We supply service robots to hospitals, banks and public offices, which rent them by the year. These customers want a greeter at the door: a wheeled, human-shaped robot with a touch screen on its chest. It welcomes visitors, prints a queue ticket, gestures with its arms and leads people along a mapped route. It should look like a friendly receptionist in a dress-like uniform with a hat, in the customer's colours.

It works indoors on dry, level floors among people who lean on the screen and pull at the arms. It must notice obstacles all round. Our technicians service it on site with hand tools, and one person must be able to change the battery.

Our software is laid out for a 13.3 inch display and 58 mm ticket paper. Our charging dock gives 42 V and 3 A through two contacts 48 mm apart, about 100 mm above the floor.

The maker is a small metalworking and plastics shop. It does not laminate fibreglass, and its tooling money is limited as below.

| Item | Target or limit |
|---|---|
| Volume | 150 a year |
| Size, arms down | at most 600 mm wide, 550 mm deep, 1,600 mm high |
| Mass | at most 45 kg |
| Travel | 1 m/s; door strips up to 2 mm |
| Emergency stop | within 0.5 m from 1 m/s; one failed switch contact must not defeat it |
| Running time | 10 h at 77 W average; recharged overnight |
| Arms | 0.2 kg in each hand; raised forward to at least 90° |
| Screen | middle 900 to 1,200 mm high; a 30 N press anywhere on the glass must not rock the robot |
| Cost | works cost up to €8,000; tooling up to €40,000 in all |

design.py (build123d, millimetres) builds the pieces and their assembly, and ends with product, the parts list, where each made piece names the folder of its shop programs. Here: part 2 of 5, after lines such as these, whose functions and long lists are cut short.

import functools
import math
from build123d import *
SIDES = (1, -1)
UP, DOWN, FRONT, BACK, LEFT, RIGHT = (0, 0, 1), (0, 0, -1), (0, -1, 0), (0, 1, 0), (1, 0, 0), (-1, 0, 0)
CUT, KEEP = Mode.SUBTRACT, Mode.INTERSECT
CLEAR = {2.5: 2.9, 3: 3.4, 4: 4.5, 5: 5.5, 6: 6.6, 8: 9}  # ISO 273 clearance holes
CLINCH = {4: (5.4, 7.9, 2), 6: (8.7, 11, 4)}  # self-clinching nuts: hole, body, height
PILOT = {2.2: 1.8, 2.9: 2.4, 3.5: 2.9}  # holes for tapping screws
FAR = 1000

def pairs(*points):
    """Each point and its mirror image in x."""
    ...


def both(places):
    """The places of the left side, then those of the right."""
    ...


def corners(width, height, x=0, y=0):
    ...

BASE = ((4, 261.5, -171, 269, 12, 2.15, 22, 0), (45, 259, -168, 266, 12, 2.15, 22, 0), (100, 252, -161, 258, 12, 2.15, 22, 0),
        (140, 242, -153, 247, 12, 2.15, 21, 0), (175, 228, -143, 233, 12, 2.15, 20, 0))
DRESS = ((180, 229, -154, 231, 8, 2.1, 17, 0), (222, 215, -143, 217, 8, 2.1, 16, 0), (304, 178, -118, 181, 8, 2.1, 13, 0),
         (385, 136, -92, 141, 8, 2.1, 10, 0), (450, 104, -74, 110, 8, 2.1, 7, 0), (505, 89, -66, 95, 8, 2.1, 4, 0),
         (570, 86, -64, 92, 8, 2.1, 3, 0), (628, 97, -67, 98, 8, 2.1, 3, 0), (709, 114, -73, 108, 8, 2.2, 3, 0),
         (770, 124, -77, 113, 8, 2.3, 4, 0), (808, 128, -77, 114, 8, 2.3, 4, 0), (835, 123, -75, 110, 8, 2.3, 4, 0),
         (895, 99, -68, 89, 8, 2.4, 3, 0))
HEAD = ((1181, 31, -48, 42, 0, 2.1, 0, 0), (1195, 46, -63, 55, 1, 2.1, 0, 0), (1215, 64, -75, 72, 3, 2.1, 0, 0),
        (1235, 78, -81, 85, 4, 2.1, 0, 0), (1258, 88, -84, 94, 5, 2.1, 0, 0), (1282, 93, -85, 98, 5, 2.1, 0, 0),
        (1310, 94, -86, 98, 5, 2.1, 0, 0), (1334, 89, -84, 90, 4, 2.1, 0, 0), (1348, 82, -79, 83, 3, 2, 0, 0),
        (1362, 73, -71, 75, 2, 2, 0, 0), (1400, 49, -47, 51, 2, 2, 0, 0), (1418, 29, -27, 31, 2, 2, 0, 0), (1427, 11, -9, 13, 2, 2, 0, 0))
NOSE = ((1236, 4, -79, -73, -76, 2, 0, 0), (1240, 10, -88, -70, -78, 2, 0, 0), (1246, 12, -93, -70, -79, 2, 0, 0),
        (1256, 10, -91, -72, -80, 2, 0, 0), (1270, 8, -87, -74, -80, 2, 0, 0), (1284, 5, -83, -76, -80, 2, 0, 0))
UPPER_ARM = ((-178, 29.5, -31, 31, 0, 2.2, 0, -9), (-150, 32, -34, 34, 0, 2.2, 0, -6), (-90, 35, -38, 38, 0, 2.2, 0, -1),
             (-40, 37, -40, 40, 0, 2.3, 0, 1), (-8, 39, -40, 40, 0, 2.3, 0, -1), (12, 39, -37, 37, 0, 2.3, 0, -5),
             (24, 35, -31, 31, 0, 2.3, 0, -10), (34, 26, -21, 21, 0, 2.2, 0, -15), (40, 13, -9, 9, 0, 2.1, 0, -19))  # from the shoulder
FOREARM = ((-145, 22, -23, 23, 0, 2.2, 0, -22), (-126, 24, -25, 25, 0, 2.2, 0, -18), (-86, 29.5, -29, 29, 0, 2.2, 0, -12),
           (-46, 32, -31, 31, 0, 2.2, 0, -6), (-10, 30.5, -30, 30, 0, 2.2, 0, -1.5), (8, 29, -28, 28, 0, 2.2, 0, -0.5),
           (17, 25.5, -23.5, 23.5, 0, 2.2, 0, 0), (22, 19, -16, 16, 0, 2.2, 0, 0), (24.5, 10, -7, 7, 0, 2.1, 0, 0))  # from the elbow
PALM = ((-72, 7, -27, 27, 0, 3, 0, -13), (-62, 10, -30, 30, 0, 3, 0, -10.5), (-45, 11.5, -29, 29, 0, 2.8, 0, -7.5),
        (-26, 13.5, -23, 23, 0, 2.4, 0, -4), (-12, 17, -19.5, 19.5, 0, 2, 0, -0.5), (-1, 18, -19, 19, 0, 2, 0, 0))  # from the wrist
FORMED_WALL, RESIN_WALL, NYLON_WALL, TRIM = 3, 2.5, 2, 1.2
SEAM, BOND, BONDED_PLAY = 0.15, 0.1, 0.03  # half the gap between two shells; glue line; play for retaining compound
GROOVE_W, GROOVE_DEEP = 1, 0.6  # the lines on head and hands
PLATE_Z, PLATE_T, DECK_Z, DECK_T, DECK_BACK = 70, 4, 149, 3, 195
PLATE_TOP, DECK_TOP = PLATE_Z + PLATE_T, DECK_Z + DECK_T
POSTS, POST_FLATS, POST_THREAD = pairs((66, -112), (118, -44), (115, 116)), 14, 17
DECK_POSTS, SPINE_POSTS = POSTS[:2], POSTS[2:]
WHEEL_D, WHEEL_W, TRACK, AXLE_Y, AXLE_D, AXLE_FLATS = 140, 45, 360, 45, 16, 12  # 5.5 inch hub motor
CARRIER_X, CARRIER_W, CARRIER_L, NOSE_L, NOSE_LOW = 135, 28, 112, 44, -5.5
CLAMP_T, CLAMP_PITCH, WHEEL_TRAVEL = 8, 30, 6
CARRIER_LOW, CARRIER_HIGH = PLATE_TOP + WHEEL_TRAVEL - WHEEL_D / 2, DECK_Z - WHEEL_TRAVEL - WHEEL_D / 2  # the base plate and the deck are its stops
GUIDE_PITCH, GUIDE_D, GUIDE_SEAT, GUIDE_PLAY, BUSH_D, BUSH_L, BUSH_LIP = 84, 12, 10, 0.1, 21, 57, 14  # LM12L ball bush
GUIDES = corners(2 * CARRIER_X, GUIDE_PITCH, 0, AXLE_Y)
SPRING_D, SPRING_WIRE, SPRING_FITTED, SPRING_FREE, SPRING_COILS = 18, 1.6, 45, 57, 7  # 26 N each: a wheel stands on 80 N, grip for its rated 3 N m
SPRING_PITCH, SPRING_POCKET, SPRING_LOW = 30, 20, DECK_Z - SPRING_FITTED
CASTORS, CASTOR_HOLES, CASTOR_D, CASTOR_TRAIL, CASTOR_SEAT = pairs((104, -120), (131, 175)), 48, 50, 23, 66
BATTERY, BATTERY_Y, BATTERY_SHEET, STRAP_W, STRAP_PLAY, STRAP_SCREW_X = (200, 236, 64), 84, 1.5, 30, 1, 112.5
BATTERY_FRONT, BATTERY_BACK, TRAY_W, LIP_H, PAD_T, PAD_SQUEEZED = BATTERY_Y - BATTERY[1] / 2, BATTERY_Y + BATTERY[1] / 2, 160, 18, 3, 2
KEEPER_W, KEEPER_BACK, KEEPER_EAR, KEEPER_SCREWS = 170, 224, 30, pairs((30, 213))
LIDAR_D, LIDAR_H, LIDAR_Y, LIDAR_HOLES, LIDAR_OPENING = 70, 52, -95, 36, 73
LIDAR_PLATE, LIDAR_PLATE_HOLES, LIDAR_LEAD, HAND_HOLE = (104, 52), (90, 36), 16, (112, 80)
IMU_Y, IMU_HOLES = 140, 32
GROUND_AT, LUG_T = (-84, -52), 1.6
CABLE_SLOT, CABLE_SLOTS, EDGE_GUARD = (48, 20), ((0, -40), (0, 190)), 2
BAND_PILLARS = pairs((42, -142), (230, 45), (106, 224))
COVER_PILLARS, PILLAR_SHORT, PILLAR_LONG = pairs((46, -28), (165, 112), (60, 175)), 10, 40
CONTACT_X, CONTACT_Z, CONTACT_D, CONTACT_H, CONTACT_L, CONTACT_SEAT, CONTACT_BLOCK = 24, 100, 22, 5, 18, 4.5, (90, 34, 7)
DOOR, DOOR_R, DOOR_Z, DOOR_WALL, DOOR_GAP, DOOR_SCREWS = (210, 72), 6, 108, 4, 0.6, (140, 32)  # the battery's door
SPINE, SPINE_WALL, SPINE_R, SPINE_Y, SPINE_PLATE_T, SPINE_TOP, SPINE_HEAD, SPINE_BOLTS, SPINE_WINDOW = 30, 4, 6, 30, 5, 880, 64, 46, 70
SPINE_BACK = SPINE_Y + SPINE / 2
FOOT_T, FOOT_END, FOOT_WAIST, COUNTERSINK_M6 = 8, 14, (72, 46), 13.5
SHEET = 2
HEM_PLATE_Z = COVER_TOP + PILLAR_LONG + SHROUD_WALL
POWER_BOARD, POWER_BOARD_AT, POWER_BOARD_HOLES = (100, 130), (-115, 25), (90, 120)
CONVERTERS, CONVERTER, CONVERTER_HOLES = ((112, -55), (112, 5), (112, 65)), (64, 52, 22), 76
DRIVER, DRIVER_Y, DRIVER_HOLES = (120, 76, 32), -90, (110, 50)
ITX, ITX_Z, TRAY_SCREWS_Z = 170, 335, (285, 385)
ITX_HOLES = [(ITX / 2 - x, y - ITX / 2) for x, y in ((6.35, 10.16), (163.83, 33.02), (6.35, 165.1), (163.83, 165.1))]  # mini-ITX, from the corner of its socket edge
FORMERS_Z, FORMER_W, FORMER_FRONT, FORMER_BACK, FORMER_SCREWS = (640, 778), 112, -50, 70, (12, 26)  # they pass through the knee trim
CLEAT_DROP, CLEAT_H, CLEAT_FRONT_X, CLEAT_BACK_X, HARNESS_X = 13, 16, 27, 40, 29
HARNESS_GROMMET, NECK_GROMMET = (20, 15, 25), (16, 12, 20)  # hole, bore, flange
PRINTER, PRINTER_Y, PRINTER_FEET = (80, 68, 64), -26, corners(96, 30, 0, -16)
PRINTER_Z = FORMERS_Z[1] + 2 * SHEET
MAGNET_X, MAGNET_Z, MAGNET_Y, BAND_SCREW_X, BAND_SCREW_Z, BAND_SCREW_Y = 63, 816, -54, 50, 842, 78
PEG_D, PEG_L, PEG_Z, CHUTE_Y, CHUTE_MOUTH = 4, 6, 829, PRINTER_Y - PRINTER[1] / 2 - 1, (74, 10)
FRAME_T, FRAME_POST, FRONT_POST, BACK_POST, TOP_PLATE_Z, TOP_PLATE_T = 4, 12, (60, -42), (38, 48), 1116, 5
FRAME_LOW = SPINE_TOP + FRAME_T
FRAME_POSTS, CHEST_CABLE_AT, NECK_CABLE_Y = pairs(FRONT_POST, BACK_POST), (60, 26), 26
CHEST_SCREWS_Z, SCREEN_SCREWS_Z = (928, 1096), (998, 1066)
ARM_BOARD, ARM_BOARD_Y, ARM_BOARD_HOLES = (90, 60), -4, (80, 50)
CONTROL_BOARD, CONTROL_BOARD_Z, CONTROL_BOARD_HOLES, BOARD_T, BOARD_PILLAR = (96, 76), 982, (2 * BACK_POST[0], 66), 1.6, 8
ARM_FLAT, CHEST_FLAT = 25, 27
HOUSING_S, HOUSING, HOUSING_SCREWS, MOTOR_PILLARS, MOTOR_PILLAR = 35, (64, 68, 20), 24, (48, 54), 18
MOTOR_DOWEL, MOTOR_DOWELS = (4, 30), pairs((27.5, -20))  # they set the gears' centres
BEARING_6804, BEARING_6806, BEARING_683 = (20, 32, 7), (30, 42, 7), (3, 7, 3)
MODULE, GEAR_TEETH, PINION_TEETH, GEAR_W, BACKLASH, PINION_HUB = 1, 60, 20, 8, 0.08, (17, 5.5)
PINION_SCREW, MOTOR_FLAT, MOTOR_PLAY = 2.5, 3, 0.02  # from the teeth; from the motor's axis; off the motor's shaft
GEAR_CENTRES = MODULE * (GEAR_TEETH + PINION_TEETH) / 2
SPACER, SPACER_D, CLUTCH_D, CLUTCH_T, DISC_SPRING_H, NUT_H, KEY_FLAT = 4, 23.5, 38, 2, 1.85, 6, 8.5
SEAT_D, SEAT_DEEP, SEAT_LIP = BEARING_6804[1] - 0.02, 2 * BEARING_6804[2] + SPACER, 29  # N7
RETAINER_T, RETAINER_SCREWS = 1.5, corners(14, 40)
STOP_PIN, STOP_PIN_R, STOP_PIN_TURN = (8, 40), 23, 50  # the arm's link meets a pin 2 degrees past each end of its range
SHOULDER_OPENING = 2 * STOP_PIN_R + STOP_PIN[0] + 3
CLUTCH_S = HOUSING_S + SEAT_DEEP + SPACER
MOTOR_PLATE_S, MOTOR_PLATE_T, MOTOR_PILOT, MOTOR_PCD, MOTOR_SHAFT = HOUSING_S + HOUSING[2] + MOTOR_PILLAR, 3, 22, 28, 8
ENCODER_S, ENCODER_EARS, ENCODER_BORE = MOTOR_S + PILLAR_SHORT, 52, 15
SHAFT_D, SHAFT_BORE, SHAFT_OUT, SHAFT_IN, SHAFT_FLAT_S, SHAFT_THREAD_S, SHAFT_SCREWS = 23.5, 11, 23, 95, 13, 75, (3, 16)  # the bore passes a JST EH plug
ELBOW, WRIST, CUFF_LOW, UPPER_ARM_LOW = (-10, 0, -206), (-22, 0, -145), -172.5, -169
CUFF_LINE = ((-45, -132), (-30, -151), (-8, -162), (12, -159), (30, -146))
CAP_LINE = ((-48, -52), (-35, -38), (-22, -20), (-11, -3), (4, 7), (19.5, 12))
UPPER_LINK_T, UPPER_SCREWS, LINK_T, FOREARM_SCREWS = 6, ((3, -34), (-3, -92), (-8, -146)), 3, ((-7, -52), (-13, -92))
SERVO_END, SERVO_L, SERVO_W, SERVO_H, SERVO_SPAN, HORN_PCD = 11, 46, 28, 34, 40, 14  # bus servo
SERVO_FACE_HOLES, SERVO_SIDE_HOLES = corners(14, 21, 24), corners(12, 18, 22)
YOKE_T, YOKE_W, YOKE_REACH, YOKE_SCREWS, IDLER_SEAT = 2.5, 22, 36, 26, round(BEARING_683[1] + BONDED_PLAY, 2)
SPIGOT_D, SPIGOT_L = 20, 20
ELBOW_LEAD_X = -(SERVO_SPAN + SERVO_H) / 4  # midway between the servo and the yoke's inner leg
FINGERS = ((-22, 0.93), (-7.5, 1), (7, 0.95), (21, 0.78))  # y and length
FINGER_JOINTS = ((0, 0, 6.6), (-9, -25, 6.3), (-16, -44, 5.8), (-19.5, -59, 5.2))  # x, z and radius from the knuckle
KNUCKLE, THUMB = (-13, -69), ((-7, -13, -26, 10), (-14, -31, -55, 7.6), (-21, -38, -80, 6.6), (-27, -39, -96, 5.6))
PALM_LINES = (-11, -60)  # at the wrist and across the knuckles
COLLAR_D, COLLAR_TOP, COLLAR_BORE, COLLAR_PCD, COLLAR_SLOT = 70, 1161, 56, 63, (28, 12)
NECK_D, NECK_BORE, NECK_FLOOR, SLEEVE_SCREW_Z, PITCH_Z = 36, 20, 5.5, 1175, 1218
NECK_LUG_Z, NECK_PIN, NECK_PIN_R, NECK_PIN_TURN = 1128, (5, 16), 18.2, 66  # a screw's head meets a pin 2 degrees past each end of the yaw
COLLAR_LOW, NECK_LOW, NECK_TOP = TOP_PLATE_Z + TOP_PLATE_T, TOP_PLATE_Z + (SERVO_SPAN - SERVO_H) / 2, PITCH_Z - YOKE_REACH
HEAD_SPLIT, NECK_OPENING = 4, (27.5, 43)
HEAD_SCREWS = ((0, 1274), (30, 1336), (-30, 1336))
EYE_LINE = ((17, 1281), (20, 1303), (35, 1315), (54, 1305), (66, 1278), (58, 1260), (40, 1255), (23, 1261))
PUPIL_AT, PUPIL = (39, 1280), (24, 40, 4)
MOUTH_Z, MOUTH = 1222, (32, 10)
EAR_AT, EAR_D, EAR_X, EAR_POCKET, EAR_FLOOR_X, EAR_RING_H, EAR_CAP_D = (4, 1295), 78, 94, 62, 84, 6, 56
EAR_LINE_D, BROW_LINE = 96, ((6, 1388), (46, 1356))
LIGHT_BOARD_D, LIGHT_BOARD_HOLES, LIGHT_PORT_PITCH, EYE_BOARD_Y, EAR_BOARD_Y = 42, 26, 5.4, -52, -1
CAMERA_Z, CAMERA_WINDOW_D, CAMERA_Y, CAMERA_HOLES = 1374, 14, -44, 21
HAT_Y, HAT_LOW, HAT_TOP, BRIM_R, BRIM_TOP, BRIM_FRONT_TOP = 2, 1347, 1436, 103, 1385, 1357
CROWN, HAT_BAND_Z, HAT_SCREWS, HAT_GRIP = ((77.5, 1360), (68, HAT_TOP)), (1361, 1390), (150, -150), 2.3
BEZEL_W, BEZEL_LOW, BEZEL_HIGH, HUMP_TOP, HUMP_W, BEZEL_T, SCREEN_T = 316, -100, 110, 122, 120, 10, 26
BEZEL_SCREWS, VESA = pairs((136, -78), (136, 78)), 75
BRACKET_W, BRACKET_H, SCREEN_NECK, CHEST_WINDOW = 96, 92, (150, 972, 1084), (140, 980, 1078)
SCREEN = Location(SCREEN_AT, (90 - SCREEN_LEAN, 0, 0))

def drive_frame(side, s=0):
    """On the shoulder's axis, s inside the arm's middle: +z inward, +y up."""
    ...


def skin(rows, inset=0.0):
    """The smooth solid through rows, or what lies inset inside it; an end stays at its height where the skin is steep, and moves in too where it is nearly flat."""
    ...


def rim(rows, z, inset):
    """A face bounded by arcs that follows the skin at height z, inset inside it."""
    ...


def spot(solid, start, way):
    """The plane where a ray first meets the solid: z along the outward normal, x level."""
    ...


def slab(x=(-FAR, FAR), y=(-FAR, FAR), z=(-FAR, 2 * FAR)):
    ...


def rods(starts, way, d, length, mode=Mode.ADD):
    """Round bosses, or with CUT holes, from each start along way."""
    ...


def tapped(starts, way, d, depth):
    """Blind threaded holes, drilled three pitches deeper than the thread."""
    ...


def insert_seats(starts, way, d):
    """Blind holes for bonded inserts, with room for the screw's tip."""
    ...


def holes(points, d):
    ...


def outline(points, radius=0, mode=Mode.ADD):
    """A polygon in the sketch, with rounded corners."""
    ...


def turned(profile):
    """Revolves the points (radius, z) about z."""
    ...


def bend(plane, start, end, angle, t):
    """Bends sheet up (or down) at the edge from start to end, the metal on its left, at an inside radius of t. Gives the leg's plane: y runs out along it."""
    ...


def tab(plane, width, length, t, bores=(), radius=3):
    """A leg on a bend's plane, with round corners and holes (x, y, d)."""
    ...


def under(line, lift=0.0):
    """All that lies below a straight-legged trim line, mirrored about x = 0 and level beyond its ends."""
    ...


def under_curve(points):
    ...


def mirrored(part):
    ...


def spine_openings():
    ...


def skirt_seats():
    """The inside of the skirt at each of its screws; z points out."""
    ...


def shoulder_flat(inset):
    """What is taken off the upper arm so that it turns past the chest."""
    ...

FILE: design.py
@functools.cache
def upper_arm_half(way):
    bosses = [(x, way * UPPER_LINK_T / 2, z) for x, z in UPPER_SCREWS]
    with BuildPart() as room:
        add(skin(UPPER_ARM, NYLON_WALL))
        add([shoulder_flat(NYLON_WALL), slab(z=(UPPER_ARM[-1][0] - NYLON_WALL, 100))], mode=CUT)
        rods(bosses, (0, way, 0), 7.5 if way < 0 else 10.5, 50, CUT)
    with BuildPart() as shell:
        add(skin(UPPER_ARM))
        add(slab(y=(way * SEAM, way * FAR), z=(UPPER_ARM_LOW, 100)).cut(shoulder_flat(0)), mode=KEEP)
        add(room.part, mode=CUT)
        rods([(-ARM_FLAT - 1, 0, 0)], LEFT, SHOULDER_OPENING, NYLON_WALL + 2, CUT)
        if way < 0:
            rods(bosses, FRONT, PILOT[2.9], 12, CUT)
        else:
            rods(bosses, BACK, 3.2, 3, CUT)
            rods([(x, y + 3, z) for x, y, z in bosses], BACK, 6.5, 50, CUT)
    return shell.part


def make_left_upper_arm_front():
    return upper_arm_half(-1)


def make_left_upper_arm_back():
    return upper_arm_half(1)


def make_right_upper_arm_front():
    return mirrored(upper_arm_half(-1))


def make_right_upper_arm_back():
    return mirrored(upper_arm_half(1))


def make_cuff():
    """Seats on the arm's taper and keeps its two shells shut."""
    with BuildPart() as cuff:
        add(skin(UPPER_ARM, -TRIM - BOND))
        add(under_curve(CUFF_LINE).cut(slab(z=(-FAR, CUFF_LOW))), mode=KEEP)
        add(skin(UPPER_ARM, -BOND), mode=CUT)
    return cuff.part


@functools.cache
def make_left_elbow_guard():
    """Closes the cuff round the yoke; its apron fills the gap behind the elbow."""
    x, _, z = ELBOW
    with BuildPart() as guard:
        extrude((skin(UPPER_ARM, BOND) & slab(z=(CUFF_LOW, 0))).faces().sort_by(Axis.Z)[0], 2.5, dir=UP)
        with BuildSketch(Plane.XY.offset(CUFF_LOW)):
            with Locations((x, 3)):
                Circle(23)
            with Locations((x, YOKE_W / 2 + 4)):
                Rectangle(60, 60, align=(Align.CENTER, Align.MIN), mode=KEEP)
        extrude(amount=-12)
        rods([(x - 40, 0, z)], LEFT, 2 * (CUFF_LOW - z) - 1, 80, CUT)
        with BuildSketch(Plane.XY.offset(CUFF_LOW)):
            with Locations((x, 0)):
                RectangleRounded(SERVO_SPAN + 2 * YOKE_T + 1, SERVO_W + 1.6, 1.5)
                RectangleRounded(SERVO_SPAN + 2 * YOKE_T + 5.4, 16, 1.5)
            with Locations((x + ELBOW_LEAD_X, SERVO_W / 2)):  # for the servo's lead
                SlotOverall(8, 5, rotation=90)
        extrude(amount=20, both=True, mode=CUT)
    return guard.part


def make_right_elbow_guard():
    return mirrored(make_left_elbow_guard())


def yoke_slits(back):
    """Room for the yoke's legs as the elbow bends; the inner slit also takes the servo's lead."""
    inner, outer, low = SERVO_SPAN / 2 - 0.5, SERVO_SPAN / 2 + YOKE_T + 0.5, -YOKE_W / 2 - 0.7
    return [slab((inner, outer), (-50, back), (low, 50)), slab((-outer, -inner), (-50, back), (low, 50)).fuse(slab((-outer, 3 - inner), (-50, back), (4, 50)))]


@functools.cache
def forearm_half(way):
    seat = SERVO_W / 2 + (LINK_T if way > 0 else 0)
    bosses, (x, _, z) = [(a, seat, b) for a, b in FOREARM_SCREWS], WRIST
    with BuildPart() as room:
        add(skin(FOREARM, NYLON_WALL))
        add([slab(z=(FOREARM[-1][0] - NYLON_WALL, 100)), slab(z=(-FAR, z + NYLON_WALL))], mode=CUT)
        rods([WRIST], UP, SPIGOT_D + 5, SPIGOT_L - 2, CUT)  # the hand's socket
        rods(bosses, (0, way, 0), 7.5 if way < 0 else 10.5, 60, CUT)
        if way > 0:
            rods([(x, 0, z + SPIGOT_L / 2)], BACK, 10.5, 40, CUT)
    with BuildPart() as shell:
        add(skin(FOREARM))
        add(slab(y=(way * SEAM, way * FAR)), mode=KEEP)
        add(room.part, mode=CUT)
        add(yoke_slits(YOKE_W / 2 + 4), mode=CUT)
        rods([(x, 0, z - 1)], UP, SPIGOT_D + 0.3, SPIGOT_L + 2, CUT)
        if way < 0:
            rods(bosses, FRONT, 7.5, seat + 1)
            rods(bosses, FRONT, PILOT[2.9], 12, CUT)
        else:
            seats = [*bosses, (x, SPIGOT_D / 2, z + SPIGOT_L / 2)]
            rods([(a, b - 1, c) for a, b, c in seats], BACK, 3.2, 5, CUT)
            rods([(a, b + 3, c) for a, b, c in seats], BACK, 6.5, 40, CUT)
    return shell.part


def make_left_forearm_front():
    return forearm_half(-1)


def make_left_forearm_back():
    return forearm_half(1)


def make_right_forearm_front():
    return mirrored(forearm_half(-1))


def make_right_forearm_back():
    return mirrored(forearm_half(1))


@functools.cache
def make_elbow_cap_a():
    """The front of the left elbow, and the back of the right one."""
    with BuildPart() as cap:
        add(skin(FOREARM, -TRIM - BOND))
        add(slab((-FAR, CAP_LINE[-1][0]), (-FAR, -SEAM)).cut(under_curve(CAP_LINE)), mode=KEEP)
        add(skin(FOREARM, -BOND), mode=CUT)
        add(yoke_slits(1)[1], mode=CUT)
    return cap.part


def make_elbow_cap_b():
    return mirrored(make_elbow_cap_a())


def knuckle(radius):
    """A ball with a line round it."""
    with BuildPart() as ball:
        with BuildSketch(Plane.XZ):
            Circle(radius)
            split(bisect_by=Plane.YZ)
            with Locations((radius, 0)):
                Rectangle(2 * GROOVE_DEEP, GROOVE_W, mode=CUT)
        revolve(axis=Axis.Z)
    return ball.part


def digit(joints):
    """Tapered bones between ball knuckles (x, y, z, radius)."""
    with BuildPart() as finger:
        for (*a, ra), (*b, rb) in zip(joints, joints[1:]):
            way = Vector(*b) - Vector(*a)
            add(Solid.make_cone(ra - GROOVE_DEEP - 0.1, rb - GROOVE_DEEP - 0.2, way.length, Plane(Vector(*a), z_dir=way)))
        for (*a, _), (*at, radius), (*b, _) in zip(joints, joints[1:], joints[2:]):
            add(Plane(Vector(*at), z_dir=Vector(*b) - Vector(*a)) * knuckle(radius))
        for *at, radius in (joints[0], joints[-1]):
            add(Solid.make_sphere(radius, Plane(Vector(*at), (0, 0, 1), (0.2, 1, 0))))
    return finger.part


@functools.cache
def make_left_hand():
    with BuildPart() as hand:
        add(skin(PALM))
        add([slab(z=(z - GROOVE_W / 2, z + GROOVE_W / 2)).cut(skin(PALM, GROOVE_DEEP)) for z in PALM_LINES], mode=CUT)
        for y, length in FINGERS:
            add(digit([(KNUCKLE[0] + x * length, y + y * z / 500, KNUCKLE[1] + z * length, r + 0.9 * (z == 0)) for x, z, r in FINGER_JOINTS]))
        add(digit(THUMB))
        rods([(0, 0, -2)], UP, SPIGOT_D, SPIGOT_L + 2)
        chamfer(hand.edges().group_by(Axis.Z)[-1], 1)
        rods([(0, SPIGOT_D / 2 + 1, SPIGOT_L / 2)], FRONT, PILOT[2.9], 14, CUT)
    return hand.part


def make_right_hand():
    return mirrored(make_left_hand())


# ---------------------------------------------------------------- head and hat

def make_neck_sleeve():
    low, r = COLLAR_TOP + 1, COLLAR_D / 2
    with BuildPart() as sleeve:
        with BuildSketch(Plane.XZ):
            with BuildLine():
                Spline((r, low), (r - 1.5, low + 4), (r - 5.5, low + 9), (r - 10, low + 14), (r - 12, NECK_TOP - 1))
                Polyline((r - 12, NECK_TOP - 1), (NECK_D / 2 + 0.15, NECK_TOP - 1), (NECK_D / 2 + 0.15, low + 7), (r - 8, low + 6), (r - 3, low), (r, low))
            make_face()
        revolve(axis=Axis.Z)
        rods([(0, 0, SLEEVE_SCREW_Z)], BACK, CLEAR[3], r, CUT)
        rods([(0, NECK_D / 2 + 3, SLEEVE_SCREW_Z)], BACK, 6.5, r, CUT)
    return sleeve.part


def eye_prism(side, grow):
    """The outline of an eye, grown all round, through the face."""
    line = Edge.make_spline([(x, z) for x, z in EYE_LINE], periodic=True)
    points = [line @ (i / 12) + Vector(UP).cross(line % (i / 12)) * grow for i in range(12)]
    return Solid.extrude(Face(Wire([Edge.make_spline([(side * p.X, -35, p.Y) for p in points], periodic=True)])), (0, -70, 0))


def mouth_prism(grow):
    half, high = MOUTH[0] / 2 + grow, MOUTH[1] / 2 + grow
    with BuildPart() as prism:
        with BuildSketch(Plane.XZ.offset(55)) as smile:
            with BuildLine():
                ThreePointArc((-half - 3, MOUTH_Z + high + 1), (0, MOUTH_Z - high), (half + 3, MOUTH_Z + high + 1))
                ThreePointArc((half + 3, MOUTH_Z + high + 1), (0, MOUTH_Z + high - 1.5), (-half - 3, MOUTH_Z + high + 1))
            make_face()
            fillet(smile.vertices(), 1.3 + grow / 2)
        extrude(amount=45)
    return prism.part


def hat_radius(z):
    (r0, z0), (r1, z1) = CROWN
    return r0 + (r1 - r0) * (z - z0) / (z1 - z0)


def hat_screws():
    """Planes under the heads of the hat's screws; z points out."""
    ways = [Vector(math.sin(math.radians(turn)), -math.cos(math.radians(turn)), 0) for turn in HAT_SCREWS]
    return [Plane(Vector(0, HAT_Y, CAMERA_Z + 2) + way * (hat_radius(CAMERA_Z + 2) - 3.2), z_dir=way) for way in ways]


def camera_screws():
    return [(side * CAMERA_HOLES / 2, CAMERA_Y, CAMERA_Z) for side in SIDES]


@functools.cache
def head_lines():
    """A ring round each ear and, under the hat, a peak over the camera."""
    with BuildPart() as lines:
        with BuildSketch(Plane.YZ):
            with Locations(EAR_AT):
                Circle((EAR_LINE_D + GROOVE_W) / 2)
                Circle((EAR_LINE_D - GROOVE_W) / 2, mode=CUT)
        extrude(amount=EAR_X, both=True)
        add(under(BROW_LINE, GROOVE_W).cut(under(BROW_LINE)) & slab((-BROW_LINE[-1][0], BROW_LINE[-1][0]), (-100, -20)))
        add(skin(HEAD, GROOVE_DEEP), mode=CUT)
    return lines.part


def head_half(way):
    seat = SERVO_W / 2 + (LINK_T if way > 0 else 0)
    bosses = [(x, seat, z) for x, z in HEAD_SCREWS]
    with BuildPart() as room:
        add(skin(HEAD, RESIN_WALL))
        add([slab(z=(0, HEAD[0][0] + RESIN_WALL)), slab(z=(HEAD[-1][0] - RESIN_WALL, 2 * FAR))], mode=CUT)
        rods(bosses, (0, way, 0), 9 if way < 0 else 12, 130, CUT)
        add(slab(y=(way * 25, way * 120), z=(HEAD_SCREWS[1][1] - 1, HEAD_SCREWS[1][1] + 1), x=(-45, 45)), mode=CUT)
        if way < 0:
            rods(camera_screws(), FRONT, 6, 40, CUT)
    with BuildPart() as shell:
        add(skin(HEAD))
        add(head_lines(), mode=CUT)
        if way < 0:
            add(skin(NOSE))
        add(room.part, mode=CUT)
        for side in SIDES:
            rods([(side * (EAR_FLOOR_X - 5), *EAR_AT)], (side, 0, 0), EAR_D + 3, EAR_X - EAR_FLOOR_X + 5)
            rods([(side * EAR_FLOOR_X, *EAR_AT)], (side, 0, 0), EAR_POCKET, 20, CUT)
            rods([(side * EAR_FLOOR_X, EAR_BOARD_Y, EAR_AT[1])], (-side, 0, 0), 16, 8, CUT)  # the light board is screwed to the face alone
            rods([(side * EAR_FLOOR_X, EAR_BOARD_Y, EAR_AT[1] + k * LIGHT_BOARD_HOLES / 2) for k in SIDES], (-side, 0, 0), PILOT[2.2], 8, CUT)
        add(slab(y=(HEAD_SPLIT + way * SEAM, way * FAR)), mode=KEEP)
        with BuildSketch(Plane.XY.offset(HEAD[0][0] - 1)):
            Ellipse(*NECK_OPENING)
        extrude(amount=14, mode=CUT)
        if way < 0:
            rods(bosses, FRONT, 9, seat - HEAD_SPLIT + 1)
            insert_seats(bosses, FRONT, 3)
        else:
            rods(bosses, BACK, CLEAR[3], 3, CUT)
            rods([(x, y + 3, z) for x, y, z in bosses], BACK, 7.5, 120, CUT)
    return shell.part


def make_face_shell():
    with BuildPart() as face:
        add(head_half(-1))
        add([*(eye_prism(side, 0) for side in SIDES), mouth_prism(0)], mode=CUT)
        rods([(0, CAMERA_Y, CAMERA_Z)], FRONT, 12, 40, CUT)
        rods(camera_screws(), FRONT, PILOT[2.2], 7, CUT)
    return face.part


def make_head_back():
    with BuildPart() as back:
        add(head_half(1))
        for seat in hat_screws():
            rods([seat.offset(-HAT_GRIP).origin], -seat.z_dir, 8, 12)
            insert_seats([seat.offset(-HAT_GRIP).origin], -seat.z_dir, 3)
    return back.part


@functools.cache
def pupil_seat():
    seat = spot(skin(HEAD), (PUPIL_AT[0], -FAR, PUPIL_AT[1]), BACK)
    return seat.offset(-PUPIL[2] + 0.6)


@functools.cache
def make_left_eye_lens():
    posts = [(PUPIL_AT[0], EYE_BOARD_Y, PUPIL_AT[1] + side * LIGHT_BOARD_HOLES / 2) for side in SIDES]
    with BuildPart() as rebate:  # the flange lies behind the face
        add(eye_prism(1, 6))
        add([eye_prism(1, -0.2), skin(HEAD, RESIN_WALL + BOND)], mode=CUT)
    with BuildPart() as room:
        add(skin(HEAD, RESIN_WALL + 2.5))
        rods(posts, FRONT, 5.5, 50, CUT)
    with BuildPart() as lens:
        add(eye_prism(1, 2.5))
        add(skin(HEAD, 0.3), mode=KEEP)
        add(room.part, mode=CUT)
        add(rebate.part, mode=CUT)
        with BuildSketch(pupil_seat()):
            Ellipse(PUPIL[0] / 2 + 0.15, PUPIL[1] / 2 + 0.15)
        extrude(amount=10, mode=CUT)
        rods(posts, FRONT, PILOT[2.2], 7, CUT)
    return lens.part


def make_right_eye_lens():
    return mirrored(make_left_eye_lens())


def make_pupil():
    width, height, thick = PUPIL
    with BuildPart() as pupil:
        with BuildSketch():
            Ellipse(width / 2, height / 2)
        extrude(amount=thick)
        with Locations((0, 0, thick - 0.05 - 75)):
            Sphere(75, rotation=(90, 0, 90), mode=KEEP)
    return pupil.part


def make_mouth_lens():
    with BuildPart() as room:
        add(skin(HEAD, RESIN_WALL + 1.5))
        rods([(0, -62, MOUTH_Z)], FRONT, 8, 30, CUT)  # holds a 5 mm lamp
    with BuildPart() as lens:
        add(mouth_prism(-0.1))
        rods([(0, -62, MOUTH_Z - 0.7)], FRONT, 7.6, 12)
        add(skin(HEAD), mode=KEEP)
        add(room.part, mode=CUT)
        rods([(0, -61, MOUTH_Z - 0.7)], FRONT, 5.1, 10, CUT)
    return lens.part


def make_ear_ring():
    r, seat = EAR_D / 2, EAR_CAP_D / 2
    with BuildPart() as ring_lens:
        turned([(20, 3), (EAR_POCKET / 2 - 2.2, 3), (EAR_POCKET / 2 - 2.2, -3), (EAR_POCKET / 2 - 0.2, -3), (EAR_POCKET / 2 - 0.2, 0), (r, 0),
                (r - 1, EAR_RING_H - 1), (seat, EAR_RING_H), (20, EAR_RING_H)])
        fillet(ring_lens.edges().filter_by(GeomType.CIRCLE).filter_by(lambda e: abs(e.radius - r + 1) < 0.01), 3)
    return ring_lens.part


def make_ear_cap():
    r = EAR_CAP_D / 2
    with BuildPart() as cap:
        with BuildSketch(Plane.XZ):
            with BuildLine():
                RadiusArc((0, 4.5), (r, 1), 113.75)
                Polyline((r, 1), (r, 0), (19.8, 0), (19.8, -2.5), (17.8, -2.5), (17.8, 1), (0, 2.5), (0, 4.5))
            make_face()
        revolve(axis=Axis.Z)
    return cap.part


def make_hat():
    (r0, z0), (r1, z1) = CROWN
    inner = hat_radius(z0 + 3) - RESIN_WALL
    with BuildPart() as hat:
        with BuildSketch(Plane.XZ) as half:
            outline([(0, z1), (r1, z1), (r0, z0), (r0 + 8, HAT_LOW + 6), (BRIM_R - 10, HAT_LOW + 6), (BRIM_R - 3, BRIM_TOP), (BRIM_R, BRIM_TOP),
                     (BRIM_R - 7.5, HAT_LOW), (r0 + 7.5, HAT_LOW), (inner, z0 + 3), (r1 - RESIN_WALL + 0.3, z1 - RESIN_WALL), (0, z1 - RESIN_WALL)])
            fillet(half.vertices().filter_by(lambda v: v.X > 1 and v.Y == z1), 11)
            fillet(half.vertices().filter_by(lambda v: v.X > 1 and v.Y == z1 - RESIN_WALL), 11 - RESIN_WALL)
            fillet(half.vertices().filter_by(lambda v: v.X > BRIM_R - 9 and v.Y == HAT_LOW), 5)
        revolve(axis=Axis.Z)
        with BuildPart(mode=Mode.PRIVATE) as sweep_line:  # the brim is low in front and turned up behind
            with BuildSketch(Plane.YZ):
                with BuildLine():
                    Spline((-120, BRIM_FRONT_TOP + 1), (-70, BRIM_FRONT_TOP + 2), (-20, BRIM_TOP - 14), (35, BRIM_TOP - 1), (120, BRIM_TOP - 0.5))
                    Polyline((120, BRIM_TOP - 0.5), (120, z1), (-120, z1), (-120, BRIM_FRONT_TOP + 1))
                make_face()
            extrude(amount=120, both=True)
            rods([(0, 0, HAT_LOW)], UP, 2 * r0 + 18, 120, CUT)
        add(sweep_line.part, mode=CUT)
        rods([(0, 0, CAMERA_Z)], FRONT, 10, r0 + 1, CUT)
        for seat in hat_screws():
            at = seat.origin - Vector(0, HAT_Y, 0)
            rods([at + seat.z_dir * 1.6], -seat.z_dir, 10, 3.6)
            rods([at], seat.z_dir, 6.5, 6, CUT)
            rods([at], -seat.z_dir, 3.2, 4, CUT)
    return hat.part


def make_hat_band():
    low, high = HAT_BAND_Z
    with BuildPart() as band:
        turned([(hat_radius(low) + BOND, low), (hat_radius(low) + BOND + TRIM, low), (hat_radius(high) + BOND + TRIM, high), (hat_radius(high) + BOND, high)])
        rods([(0, 0, CAMERA_Z)], FRONT, 10, CROWN[0][0] + 5, CUT)
        for seat in hat_screws():
            rods([seat.origin - Vector(0, HAT_Y, 0)], seat.z_dir, 6.5, 8, CUT)
    return band.part


def make_camera_window():
    with BuildPart() as pane:
        Cylinder(CAMERA_WINDOW_D / 2, 1, align=(Align.CENTER, Align.CENTER, Align.MIN))
    return pane.part


# ---------------------------------------------------------------- chassis

def castor_screws():
    return [hole for x, y in CASTORS for hole in corners(CASTOR_HOLES, CASTOR_HOLES, x, y)]


def make_base_plate():
    with BuildPart() as plate:
        with BuildSketch():
            add(rim(BASE, PLATE_TOP, 17))
            with Locations(*CASTORS):
                RectangleRounded(CASTOR_SEAT, CASTOR_SEAT, (CASTOR_SEAT - CASTOR_HOLES) / 2)
            with Locations(*BAND_PILLARS[-2:]):
                Circle(8)
            with Locations((0, LIDAR_Y)):  # the lidar and the motors' plugs are reached through it
                RectangleRounded(*HAND_HOLE, 10, mode=CUT)
            with Locations(*pairs((TRACK / 2, AXLE_Y))):
                RectangleRounded(WHEEL_W + 10, WHEEL_D + 10, 6, mode=CUT)
            with Locations(*pairs((CARRIER_X - 2, AXLE_Y))):
                RectangleRounded(CARRIER_W + 38, NOSE_L + 6, 3, mode=CUT)
            with Locations((0, BATTERY_Y)):
                with GridLocations(80, 100, 2, 2):
                    RectangleRounded(56, 72, 10, mode=CUT)
            holes(POSTS, CLEAR[6])
            holes(GUIDES, GUIDE_SEAT)
            holes(castor_screws(), CLINCH[6][0])
            holes([GROUND_AT] + KEEPER_SCREWS + BAND_PILLARS + pairs((STRAP_SCREW_X, BATTERY_Y)), 4)
        extrude(amount=PLATE_T)
    return plate.part


def make_deck():
    with BuildPart() as deck:
        with BuildSketch():
            add(rim(BASE, DECK_TOP, 19))
            with Locations((0, DECK_BACK)):
                Rectangle(FAR, FAR, align=(Align.CENTER, Align.MIN), mode=CUT)
            with Locations(*CABLE_SLOTS):
                SlotOverall(*(size + 2 * EDGE_GUARD for size in CABLE_SLOT), mode=CUT)
            holes(POSTS, CLEAR[6])
            with Locations((0, LIDAR_Y - LIDAR_D / 2)):
                SlotCenterToCenter(LIDAR_D, LIDAR_OPENING, rotation=90, mode=CUT)
            holes(GUIDES, GUIDE_SEAT)
            holes(COVER_PILLARS + corners(*LIDAR_PLATE_HOLES, 0, LIDAR_Y), CLINCH[4][0])
            holes(pairs((IMU_HOLES / 2, IMU_Y)), 3)
        extrude(amount=DECK_T)
    return deck.part


def make_lidar_plate():
    """Hangs under the deck, so that the lidar comes out downward."""
    with BuildPart() as plate:
        with BuildSketch():
            RectangleRounded(*LIDAR_PLATE, 6)
            holes([(0, 0)], LIDAR_LEAD)
            holes(corners(LIDAR_HOLES, LIDAR_HOLES), CLEAR[3])
            holes(corners(*LIDAR_PLATE_HOLES), CLEAR[4])
        extrude(amount=DECK_T)
    return plate.part


def make_deck_post():
    """Hexagon bar, which a spanner holds."""
    length = DECK_Z - PLATE_TOP
    with BuildPart() as post:
        hexagon(POST_FLATS, 0, length)
        tapped([(0, 0, 0)], UP, 6, POST_THREAD)
        tapped([(0, 0, length)], DOWN, 6, POST_THREAD)
    return post.part


def guide_rod_ends():
    """From each end inward: a spigot, which sits in a reamed hole of the base plate or the deck, and its shoulder."""
    r, spigot, length = GUIDE_D / 2, (GUIDE_SEAT - GUIDE_PLAY) / 2, DECK_Z - PLATE_TOP
    return [[(spigot - 0.5, z + way * t), (spigot, z + way * (t - 0.5)), (spigot, z), (r - 0.3, z), (r, z - way * 0.6)]
            for z, way, t in ((0, -1, PLATE_T), (length, 1, DECK_T))]


def make_guide_rod():
    low, high = guide_rod_ends()
    with BuildPart() as rod:
        turned([(0, low[0][1]), *low, *high[::-1], (0, high[0][1])])
    return rod.part


def make_wheel_carrier():
    """Its origin is on the wheel's axis."""
    with BuildPart() as carrier:
        add(slab((-CARRIER_W / 2, CARRIER_W / 2), (-CARRIER_L / 2, CARRIER_L / 2), (CARRIER_LOW, CARRIER_HIGH)))
        add(slab((-CARRIER_W / 2, CARRIER_W / 2), (-NOSE_L / 2, NOSE_L / 2), (NOSE_LOW, CARRIER_LOW)))
        add(slab(y=(-AXLE_D / 2 - 0.05, AXLE_D / 2 + 0.05), z=(-FAR, AXLE_FLATS / 2)), mode=CUT)
        with Locations(*((0, side * GUIDE_PITCH / 2, CARRIER_HIGH) for side in SIDES)):
            CounterBoreHole(BUSH_LIP / 2, (BUSH_D + BONDED_PLAY) / 2, BUSH_L)
        rods([(0, side * SPRING_PITCH / 2, SPRING_LOW - WHEEL_D / 2) for side in SIDES], UP, SPRING_POCKET, SPRING_FITTED, CUT)
        tapped([(0, side * CLAMP_PITCH / 2, NOSE_LOW) for side in SIDES], UP, 5, 14)
    return carrier.part


def make_axle_clamp():
    with BuildPart() as clamp:
        with BuildSketch():
            RectangleRounded(CARRIER_W, NOSE_L, 4)
            holes([(0, side * CLAMP_PITCH / 2) for side in SIDES], CLEAR[5])
        extrude(amount=CLAMP_T)
    return clamp.part


def make_wheel_spring():
    with BuildPart() as spring:
        turned([(SPRING_D / 2 - SPRING_WIRE, 0), (SPRING_D / 2, 0), (SPRING_D / 2, SPRING_FITTED), (SPRING_D / 2 - SPRING_WIRE, SPRING_FITTED)])
    return spring.part


def make_battery_tray():
    """The battery slides in on it from behind, up to the pad on its lip."""
    t, front, half = BATTERY_SHEET, BATTERY_SHEET - BATTERY[1] / 2 - PAD_SQUEEZED, TRAY_W / 2
    with BuildPart() as tray:
        with BuildSketch():
            outline([(-half, front), (half, front), (half, BATTERY[1] / 2 - 1), (-half, BATTERY[1] / 2 - 1)])
            RectangleRounded(2 * STRAP_SCREW_X + 13, STRAP_W, 3)
            holes(pairs((STRAP_SCREW_X, 0)), CLEAR[4])
        extrude(amount=t)
        tab(bend(Plane.XY, (-half, front), (half, front), 90, t), TRAY_W, LIP_H, t)
    return tray.part


def make_battery_pad():
    with BuildPart() as pad:
        with BuildSketch():
            RectangleRounded(TRAY_W - 6, LIP_H - 2, 3)
        extrude(amount=PAD_T)
    return pad.part


def make_battery_keeper():
    """Its lip holds the battery against the pad; its two ears take the door's screws."""
    t, half = SHEET, KEEPER_W / 2
    front, back, root = BATTERY_BACK + 2 * t, KEEPER_BACK - 2 * t, PLATE_TOP + 2 * t
    levels = [DOOR_Z + k * DOOR_SCREWS[1] / 2 - root for k in SIDES]
    with BuildPart() as keeper:
        with BuildSketch():
            outline([(-half, front), (half, front), (half, back), (-half, back)])
            holes(KEEPER_SCREWS, CLEAR[4])
        extrude(amount=t)
        tab(bend(Plane.XY, (-half, front), (half, front), 90, t), KEEPER_W, 10, t)
        for side in SIDES:
            x = side * DOOR_SCREWS[0] / 2
            ear = bend(Plane.XY, (x + KEEPER_EAR / 2, back), (x - KEEPER_EAR / 2, back), 90, t)
            tab(ear, KEEPER_EAR, max(levels) + 8, t, [(0, z, CLINCH[4][0]) for z in levels])
    return keeper.part


def make_battery_strap():
    t, half, edge = BATTERY_SHEET, BATTERY[0] / 2 + STRAP_PLAY - BATTERY_SHEET, STRAP_W / 2
    drop = BATTERY[2] + STRAP_PLAY - 3 * t
    with BuildPart() as strap:
        with BuildSketch():
            Rectangle(2 * half, STRAP_W)
        extrude(amount=t)
        for side in SIDES:
            leg = bend(Plane.XY, (side * half, -side * edge), (side * half, side * edge), -90, t)
            with BuildSketch(leg):
                Rectangle(STRAP_W, drop, align=(Align.CENTER, Align.MIN))
            extrude(amount=t)
            reach = STRAP_SCREW_X - half - 3 * t
            tab(bend(leg, (edge, drop), (-edge, drop), 90, t), STRAP_W, reach + 6.5, t, [(0, reach, CLEAR[4])])
    return strap.part


def contact_profile():
    return [(2.4, -CONTACT_L), (3, 0.6 - CONTACT_L), (3, 0), (CONTACT_D / 2, 0), (CONTACT_D / 2, CONTACT_H - 1), (CONTACT_D / 2 - 1, CONTACT_H)]


def make_charging_contact():
    with BuildPart() as contact:
        turned([(0, -CONTACT_L), *contact_profile(), (0, CONTACT_H)])
    return contact.part

# ---------------------------------------------------------------- spine

SPINE_LOW, SPINE_HIGH = DECK_TOP + 1, SPINE_TOP - 1


def spine_screws():
    return [(0, SPINE_BACK, z) for z in (*TRAY_SCREWS_Z, *(z - drop for z in FORMERS_Z for drop in FORMER_SCREWS))]


def make_spine_tube():
    with BuildPart() as tube:
        with BuildSketch():
            RectangleRounded(SPINE, SPINE, SPINE_R)
            RectangleRounded(SPINE - 2 * SPINE_WALL, SPINE - 2 * SPINE_WALL, SPINE_R - SPINE_WALL, mode=CUT)
        extrude(amount=SPINE_HIGH - SPINE_LOW)
        rods([(0, SPINE / 2, z - SPINE_LOW) for x, y, z in spine_screws()], FRONT, 4, SPINE_WALL + 1, CUT)
    return tube.part


def make_spine_foot():
    """Four arms carry the tube's moment straight to four posts."""
    (a, front), (b, back) = ((x, y - SPINE_Y) for x, y in SPINE_POSTS[::2])
    (waist, neck), end = FOOT_WAIST, FOOT_END
    with BuildPart() as foot:
        with BuildSketch():
            right = [(a / 2, -neck), (a, front - end - 4), (a + end + 4, front), (waist, 0), (b + end + 4, back), (b, back + end + 4), (b / 4, neck + 8)]
            outline(right + [(-x, y) for x, y in right[::-1]], 10)
            RectangleRounded(SPINE + 0.3, SPINE + 0.3, SPINE_R - 1, mode=CUT)
        extrude(amount=FOOT_T)
        with Locations(*((x, y - SPINE_Y, FOOT_T) for x, y in SPINE_POSTS)):
            CounterSinkHole(CLEAR[6] / 2, COUNTERSINK_M6 / 2, counter_sink_angle=90)
    return foot.part


def make_spine_head():
    with BuildPart() as head:
        with BuildSketch():
            RectangleRounded(SPINE_HEAD, SPINE_HEAD, 8)
            RectangleRounded(SPINE + 0.3, SPINE + 0.3, SPINE_R - 1, mode=CUT)
            holes(corners(SPINE_BOLTS, SPINE_BOLTS), 5)
        extrude(amount=SPINE_PLATE_T)
    return head.part


CLINCH_HOLE, CLINCH_H = 4.2, 8


def converter_screws():
    return [(x + side * CONVERTER_HOLES / 2, y) for x, y in CONVERTERS for side in SIDES]


def driver_screws():
    return corners(*DRIVER_HOLES, 0, DRIVER_Y)


def make_hem_plate():
    t, width, tabs = SHEET, 20, []
    for seat in skirt_seats():  # each tab lies on the inside of the skirt
        normal, hole = seat.z_dir, seat.origin - seat.z_dir * 0.3 - Vector(0, 0, HEM_PLATE_Z)
        out = Vector(normal.X, normal.Y, 0).normalized()
        root = Vector(hole.X, hole.Y, 0) + out * (((hole.Z - 2 * t) * normal.Z - 2 * t) / out.dot(normal))
        tabs.append((Plane(root, out, UP), 90 + math.degrees(math.asin(normal.Z)), hole))
    with BuildPart() as plate:
        with BuildSketch():
            add(rim(DRESS, HEM_PLATE_Z + t, FORMED_WALL + 1.5))
            for root, angle, hole in tabs:
                with Locations(root.location):
                    with Locations((-3, 0)):
                        Rectangle(30, width + 6, align=(Align.MIN, Align.CENTER), mode=CUT)
                        Rectangle(3, width, align=(Align.MIN, Align.CENTER))
            add(spine_openings(), mode=CUT)
            with Locations(*CABLE_SLOTS):  # the cables bear on the shroud's plastic
                SlotOverall(*(size + 2 * EDGE_GUARD for size in CABLE_SLOT), mode=CUT)
            with Locations((0, -100)):  # lets air up to the wheel driver and the computer
                with GridLocations(20, 0, 5, 1):
                    SlotOverall(44, 10, rotation=90, mode=CUT)
            with Locations((0, 130)):
                RectangleRounded(130, 56, 12, mode=CUT)
            holes(corners(*POWER_BOARD_HOLES, *POWER_BOARD_AT) + converter_screws() + driver_screws(), CLINCH_HOLE)
        extrude(amount=t)
        for root, angle, hole in tabs:
            leg = bend(root, (0, -width / 2), (0, width / 2), angle, t)
            reach = leg.to_local_coords(hole).Y
            tab(leg, width, reach + 8, t, [(0, reach, CLINCH[4][0])])
    return plate.part


def make_computer_tray():
    with BuildPart() as tray:
        with BuildSketch():
            RectangleRounded(ITX + 6, ITX + 6, 5)
            with GridLocations(86, 70, 2, 2):
                RectangleRounded(44, 52, 8, mode=CUT)
            holes(ITX_HOLES, CLINCH_HOLE)
            holes([(0, z - ITX_Z) for z in TRAY_SCREWS_Z], CLEAR[4])
        extrude(amount=SHEET)
    return tray.part


def make_former():
    t, half = SHEET, FORMER_W / 2
    front, back, root = FORMER_FRONT + 2 * t, FORMER_BACK - 2 * t, SPINE_BACK + 2 * t
    with BuildPart() as former:
        with BuildSketch():
            right = [(half - 8, front), (half, front + 8), (half, back - 12), (CLEAT_BACK_X + 8, back)]
            outline(right + [(-x, y) for x, y in right[::-1]])
            outline([(SPINE / 2 + 0.5, root), (-SPINE / 2 - 0.5, root), (-SPINE / 2 - 0.5, front), (SPINE / 2 + 0.5, front)], mode=CUT)
            holes(pairs((HARNESS_X, SPINE_Y)), HARNESS_GROMMET[0])
            holes(PRINTER_FEET, CLINCH[4][0])
        extrude(amount=t)
        tab(bend(Plane.XY, (-12, root), (12, root), -90, t), 24, FORMER_SCREWS[1] + 6, t, [(0, drop - t, CLEAR[4]) for drop in FORMER_SCREWS])
        for side in SIDES:
            x = side * CLEAT_FRONT_X
            tab(bend(Plane.XY, (x - 8, front), (x + 8, front), -90, t), 16, CLEAT_DROP + 6, t, [(0, CLEAT_DROP - t, 4.2)])
            x = side * CLEAT_BACK_X
            tab(bend(Plane.XY, (x + 8, back), (x - 8, back), -90, t), 16, CLEAT_DROP + 6, t, [(0, CLEAT_DROP - t, CLINCH[4][0])])
    return former.part


def make_printer_bracket():
    """Its front ears take the waist band's magnets and pegs, its back ears the band's screws."""
    t, low = SHEET, PRINTER_Z - SHEET
    front, back, half = MAGNET_Y + 2 * t, BAND_SCREW_Y - 2 * t, MAGNET_X + 8
    with BuildPart() as bracket:
        with BuildSketch():
            right = [(half, front), (half, 30), (BAND_SCREW_X + 8, 45), (BAND_SCREW_X + 8, back), (BAND_SCREW_X - 8, back), (BAND_SCREW_X - 8, 12)]
            outline(right + [(-x, y) for x, y in right[::-1]])
            holes(PRINTER_FEET, CLEAR[4])
        extrude(amount=t)
        for side in SIDES:
            x = side * MAGNET_X
            tab(bend(Plane.XY, (x - 8, front), (x + 8, front), 90, t), 16, PEG_Z - low - 2 * t + 6, t, [(0, PEG_Z - low - 2 * t, PEG_D + 0.2)])
            x, reach = side * BAND_SCREW_X, BAND_SCREW_Z - low - 2 * t
            tab(bend(Plane.XY, (x + 8, back), (x - 8, back), 90, t), 16, reach + 7, t, [(0, reach, CLINCH[4][0])])
    return bracket.part


# ---------------------------------------------------------------- chest frame and shoulder drive

def make_waist_plate():
    with BuildPart() as plate:
        with BuildSketch():
            right = [(67, -50), (80, 10), (74, 38), (44, 63)]
            outline(right + [(-x, y) for x, y in right[::-1]], 5)
            holes(FRAME_POSTS + corners(SPINE_BOLTS, SPINE_BOLTS, 0, SPINE_Y), CLEAR[5])
            holes(pairs(CHEST_CABLE_AT), HARNESS_GROMMET[0])
            holes(corners(*ARM_BOARD_HOLES, 0, ARM_BOARD_Y), 3)
        extrude(amount=FRAME_T)
    return plate.part


def in_plan(frame, *points):
    return [tuple((frame * Pos(point)).position)[:2] for point in points]


def housing_screws():
    return [at for side in SIDES for at in in_plan(drive_frame(side, HOUSING_S + HOUSING[2] / 2), *pairs((HOUSING_SCREWS / 2, 0, 0)))]


def collar_screws():
    return corners(COLLAR_PCD / math.sqrt(2), COLLAR_PCD / math.sqrt(2))


def yaw_servo_screws():
    return [(b, -a) for a, b in SERVO_FACE_HOLES]


def neck_pins():
    return pairs((NECK_PIN_R * math.sin(math.radians(NECK_PIN_TURN)), -NECK_PIN_R * math.cos(math.radians(NECK_PIN_TURN))))


def make_top_plate():
    with BuildPart() as plate:
        with BuildSketch():
            right = [(68, -50), *in_plan(drive_frame(1), (24, 0, 80), (22, 0, HOUSING_S), (-22, 0, HOUSING_S), (-28, 0, 90)), (46, 56)]
            outline(right + [(-x, y) for x, y in right[::-1]], 5)
            holes(FRAME_POSTS, CLEAR[5])
            holes(housing_screws(), CLEAR[4])
            holes(collar_screws(), CLEAR[3])
            holes(yaw_servo_screws(), CLEAR[2.5])
            holes([(0, 0)], 24)
            holes(neck_pins(), NECK_PIN[0] + BONDED_PLAY)
            holes([(0, NECK_CABLE_Y)], NECK_GROMMET[0])
        extrude(amount=TOP_PLATE_T)
    return plate.part


def chest_post(bores):
    """Square bar, tapped at both ends; bores are (z, d) across it."""
    length = TOP_PLATE_Z - FRAME_LOW
    with BuildPart() as post:
        Box(FRAME_POST, FRAME_POST, length, align=(Align.CENTER, Align.CENTER, Align.MIN))
        tapped([(0, 0, 0)], UP, 5, 11)
        tapped([(0, 0, length)], DOWN, 5, 11)
        for z, d in bores:
            rods([(0, FRAME_POST / 2, z - FRAME_LOW)], FRONT, d, FRAME_POST, CUT)
    return post.part


FRONT_POST_BORES = [(z, CLEAR[4]) for z in SCREEN_SCREWS_Z + CHEST_SCREWS_Z]
BACK_POST_BORES = [(z, 4) for z in CHEST_SCREWS_Z] + [(CONTROL_BOARD_Z + side * CONTROL_BOARD_HOLES[1] / 2, 3) for side in SIDES]


def make_front_post():
    return chest_post(FRONT_POST_BORES)


def make_back_post():
    return chest_post(BACK_POST_BORES)


def stop_pins(side):
    """One low behind the shaft, one high in front of it."""
    x, y = (STOP_PIN_R * f(math.radians(STOP_PIN_TURN)) for f in (math.sin, math.cos))
    return [(side * k * x, k * y) for k in SIDES]


def make_shoulder_housing():
    """Both bearings sit in one bore, against a lip. It has seats for the stop pins of either arm."""
    width, height, thick = HOUSING
    with BuildPart() as housing:
        with BuildSketch():
            RectangleRounded(width, height, 4)
            Circle(SEAT_LIP / 2, mode=CUT)
            holes(both(stop_pins), STOP_PIN[0] + BONDED_PLAY)
        extrude(amount=thick)
        rods([(0, 0, 0)], UP, SEAT_D, SEAT_DEEP, CUT)
        chamfer([e for e in housing.edges().filter_by(GeomType.CIRCLE) if e.radius > SEAT_LIP / 2 and e.arc_center.Z == 0], 0.4)
        tapped([(x, y, 0) for x, y in RETAINER_SCREWS], UP, 3, 7)
        tapped([(x, y, thick) for x, y in corners(*MOTOR_PILLARS)], DOWN, 4, 10)
        tapped(pairs((HOUSING_SCREWS / 2, height / 2, thick / 2)), FRONT, 4, 10)
        rods(level(MOTOR_DOWELS, 0), UP, MOTOR_DOWEL[0] + BONDED_PLAY, thick, CUT)
    return housing.part


def shoulder_shaft_profile():
    """From the arm's end inward: the link's seat, bearing and clutch seat, M20 x 1 thread, encoder seat."""
    r, seat, end = SHAFT_D / 2, BEARING_6804[0] / 2, (ENCODER_BORE - BONDED_PLAY) / 2
    return [(r - 0.8, -SHAFT_OUT), (r, 0.8 - SHAFT_OUT), (r, HOUSING_S), (seat, HOUSING_S), (seat, ENCODER_S - 1.2), (seat - 0.7, ENCODER_S - 0.5),
            (end, ENCODER_S - 0.5), (end, SHAFT_IN - 0.6), (end - 0.6, SHAFT_IN)]


def make_shoulder_shaft():
    with BuildPart() as shaft:
        turned([(0, -SHAFT_OUT), *shoulder_shaft_profile(), (0, SHAFT_IN)])
        rods([(0, 0, SHAFT_IN)], DOWN, SHAFT_BORE, SHAFT_IN - SHAFT_FLAT_S + 3, CUT)
        add(slab(x=(-UPPER_LINK_T / 2, FAR), z=(-FAR, SHAFT_FLAT_S)), mode=CUT)
        add(slab(y=(KEY_FLAT, FAR), z=(CLUTCH_S - 1, FAR)), mode=CUT)
        rods([(0, 0, -x) for x in SHAFT_SCREWS], RIGHT, 5, SHAFT_D, CUT)
    return shaft.part


def washer(outer, bore, thick):
    with BuildPart() as ring_part:
        with BuildSketch():
            Circle(outer / 2)
            Circle(bore / 2, mode=CUT)
        extrude(amount=thick)
    return ring_part.part


def make_bearing_spacer():
    return washer(SPACER_D, BEARING_6804[0] + 0.1, SPACER)


def make_outer_spacer():
    return washer(BEARING_6804[1] - 0.1, SEAT_LIP, SPACER)


def make_bearing_retainer():
    with BuildPart() as retainer:
        with BuildSketch():
            RectangleRounded(22, 48, 4)
            Circle(STOP_PIN_R - STOP_PIN[0] / 2 - 0.7)
            Circle(SEAT_LIP / 2, mode=CUT)
            holes(RETAINER_SCREWS, CLEAR[3])
        extrude(amount=RETAINER_T)
    return retainer.part


def make_friction_washer():
    return washer(CLUTCH_D, BEARING_6804[0] + 0.4, CLUTCH_T)


@functools.cache
def keyed_bore():
    with BuildSketch() as bore:
        Circle(BEARING_6804[0] / 2 + 0.15)
        with Locations((0, KEY_FLAT + 0.1)):
            Rectangle(30, 10, align=(Align.CENTER, Align.MIN), mode=CUT)
    return bore.sketch


def make_clutch_washer():
    with BuildPart() as keyed:
        with BuildSketch():
            Circle(CLUTCH_D / 2)
            add(keyed_bore(), mode=CUT)
        extrude(amount=CLUTCH_T)
    return keyed.part


def teeth(count):
    """The face of an involute spur gear of 20 degrees, with a tooth on +x."""
    pitch, angle = MODULE * count / 2, math.radians(20)
    base, tip, root = pitch * math.cos(angle), pitch + MODULE, pitch - 1.25 * MODULE
    involute = lambda r: math.tan(math.acos(base / r)) - math.acos(base / r)
    half = lambda r: (math.pi * MODULE / 2 - BACKLASH) / (2 * pitch) + involute(pitch) - involute(max(r, base))
    edges, low = [], max(base, root)
    for k in range(count):
        at = lambda r, side, k=k: Vector(r, 0).rotate(Axis.Z, math.degrees(2 * math.pi * k / count + side * half(r)))
        for side in SIDES:
            edges.append(Edge.make_three_point_arc(at(low, side), at((2 * low + tip) / 3, side), at(tip, side)))
            if low > root:
                edges.append(Edge.make_line(at(root, side), at(low, side)))
        edges += [Edge.make_line(at(tip, -1), at(tip, 1)), Edge.make_line(at(root, 1), at(root, -1, k + 1))]
    return Face(Wire(edges))


GEAR_BORE = BEARING_6804[0] + 0.06


def make_shoulder_gear():
    with BuildPart() as gear:
        with BuildSketch():
            add(teeth(GEAR_TEETH))
            Circle(GEAR_BORE / 2, mode=CUT)
        extrude(amount=GEAR_W)
    return gear.part


def make_pinion():
    """The flat in its bore carries the torque; the set screw only keeps it on the shaft."""
    hub, length = PINION_HUB
    with BuildPart() as pinion:
        with BuildSketch():
            add(teeth(PINION_TEETH))
        extrude(amount=GEAR_W)
        rods([(0, 0, 0)], DOWN, hub, length)
        with BuildSketch(Plane.XY.offset(-length)):  # H7
            Circle(MOTOR_SHAFT / 2)
            with Locations((MOTOR_FLAT, 0)):
                Rectangle(MOTOR_SHAFT, MOTOR_SHAFT, align=(Align.MIN, Align.CENTER), mode=CUT)
        extrude(amount=length + GEAR_W, mode=CUT)
        rods([(0, 0, -PINION_SCREW)], LEFT, 3, hub, CUT)
    return pinion.part


def motor_screws():
    return corners(MOTOR_PCD / math.sqrt(2), MOTOR_PCD / math.sqrt(2), 0, -GEAR_CENTRES)


def make_motor_plate():
    with BuildPart() as plate:
        with BuildSketch():
            right = [(17, -GEAR_CENTRES - 19), (33, -32), (33, HOUSING[1] / 2 - 1)]
            outline(right + [(-x, y) for x, y in right[::-1]], 5)
            holes([(0, 0)], 42)
            holes([(0, -GEAR_CENTRES)], MOTOR_PILOT + BONDED_PLAY)
            holes(MOTOR_DOWELS, MOTOR_DOWEL[0] + BONDED_PLAY)
            holes(motor_screws(), 3.2)
            holes(corners(*MOTOR_PILLARS), CLEAR[4])
            holes(pairs((ENCODER_EARS / 2, 0)), 3)
        extrude(amount=MOTOR_PLATE_T)
    return plate.part


SCREEN_BRACKET = SCREEN * Pos(0, 0, -SCREEN_T) * Rot(0, 180, 0)


def make_screen_bracket():
    t, half, edge = SHEET, BRACKET_W / 2 - 2 * SHEET, BRACKET_H / 2
    y, (low, high) = FRONT_POST[1] - FRAME_POST / 2 - 2 * t, SCREEN_SCREWS_Z
    with BuildPart() as bracket:
        with BuildSketch():
            Rectangle(2 * half, BRACKET_H)
            holes(corners(VESA, VESA), CLINCH[4][0])  # VESA 75
            holes([(0, 0)], 36)
        extrude(amount=t)
        for side in SIDES:
            wing = bend(Plane.XY, (side * half, -side * edge), (side * half, side * edge), 90, t)
            ends = [wing.to_local_coords((SCREEN_BRACKET.inverse() * Pos(0, y, z)).position) for z in (low - 8, high + 8)]
            b, a = sorted((end.X, end.Y) for end in ends)
            with BuildSketch(wing):
                outline([(-edge, 0), (edge, 0), a, b])
            extrude(amount=t)
            reach = FRONT_POST[0] - BRACKET_W / 2 - t
            tab(bend(wing, a, b, -90, t), high - low + 16, reach + 8, t, [(k * (high - low) / 2, reach, CLINCH[4][0]) for k in SIDES])
    return bracket.part


# ---------------------------------------------------------------- arm and neck frames

def make_upper_arm_link():
    """Its lug, under the shaft, meets the stop pins."""
    x, low, lug = ELBOW[0], ELBOW[2] + YOKE_REACH, NYLON_WALL + 1 - ARM_FLAT
    with BuildPart() as link:
        with BuildSketch():
            outline([(SHAFT_OUT + 1, 11), (-4, 11), (-4, -16), (lug, -16), (lug, -32), (-15, -48), (x - 19, low + 24), (x - 19, low),
                     (x + 19, low), (x + 19, low + 24), (SHAFT_OUT + 1, -14)], 2)
            holes([(a, 0) for a in SHAFT_SCREWS], 5.2)
            holes(UPPER_SCREWS, CLEAR[3])
            for a, b in zip(UPPER_SCREWS, UPPER_SCREWS[1:]):
                middle = (Vector(a) + Vector(b)) / 2
                SlotCenterPoint(middle, middle + (Vector(a) - middle) * 0.42, 10, mode=CUT)
        extrude(amount=UPPER_LINK_T)
        tapped([(x + side * YOKE_SCREWS / 2, low, UPPER_LINK_T / 2) for side in SIDES], BACK, 3, 9)
    return link.part


def horn_screws():
    return corners(HORN_PCD / math.sqrt(2), HORN_PCD / math.sqrt(2))
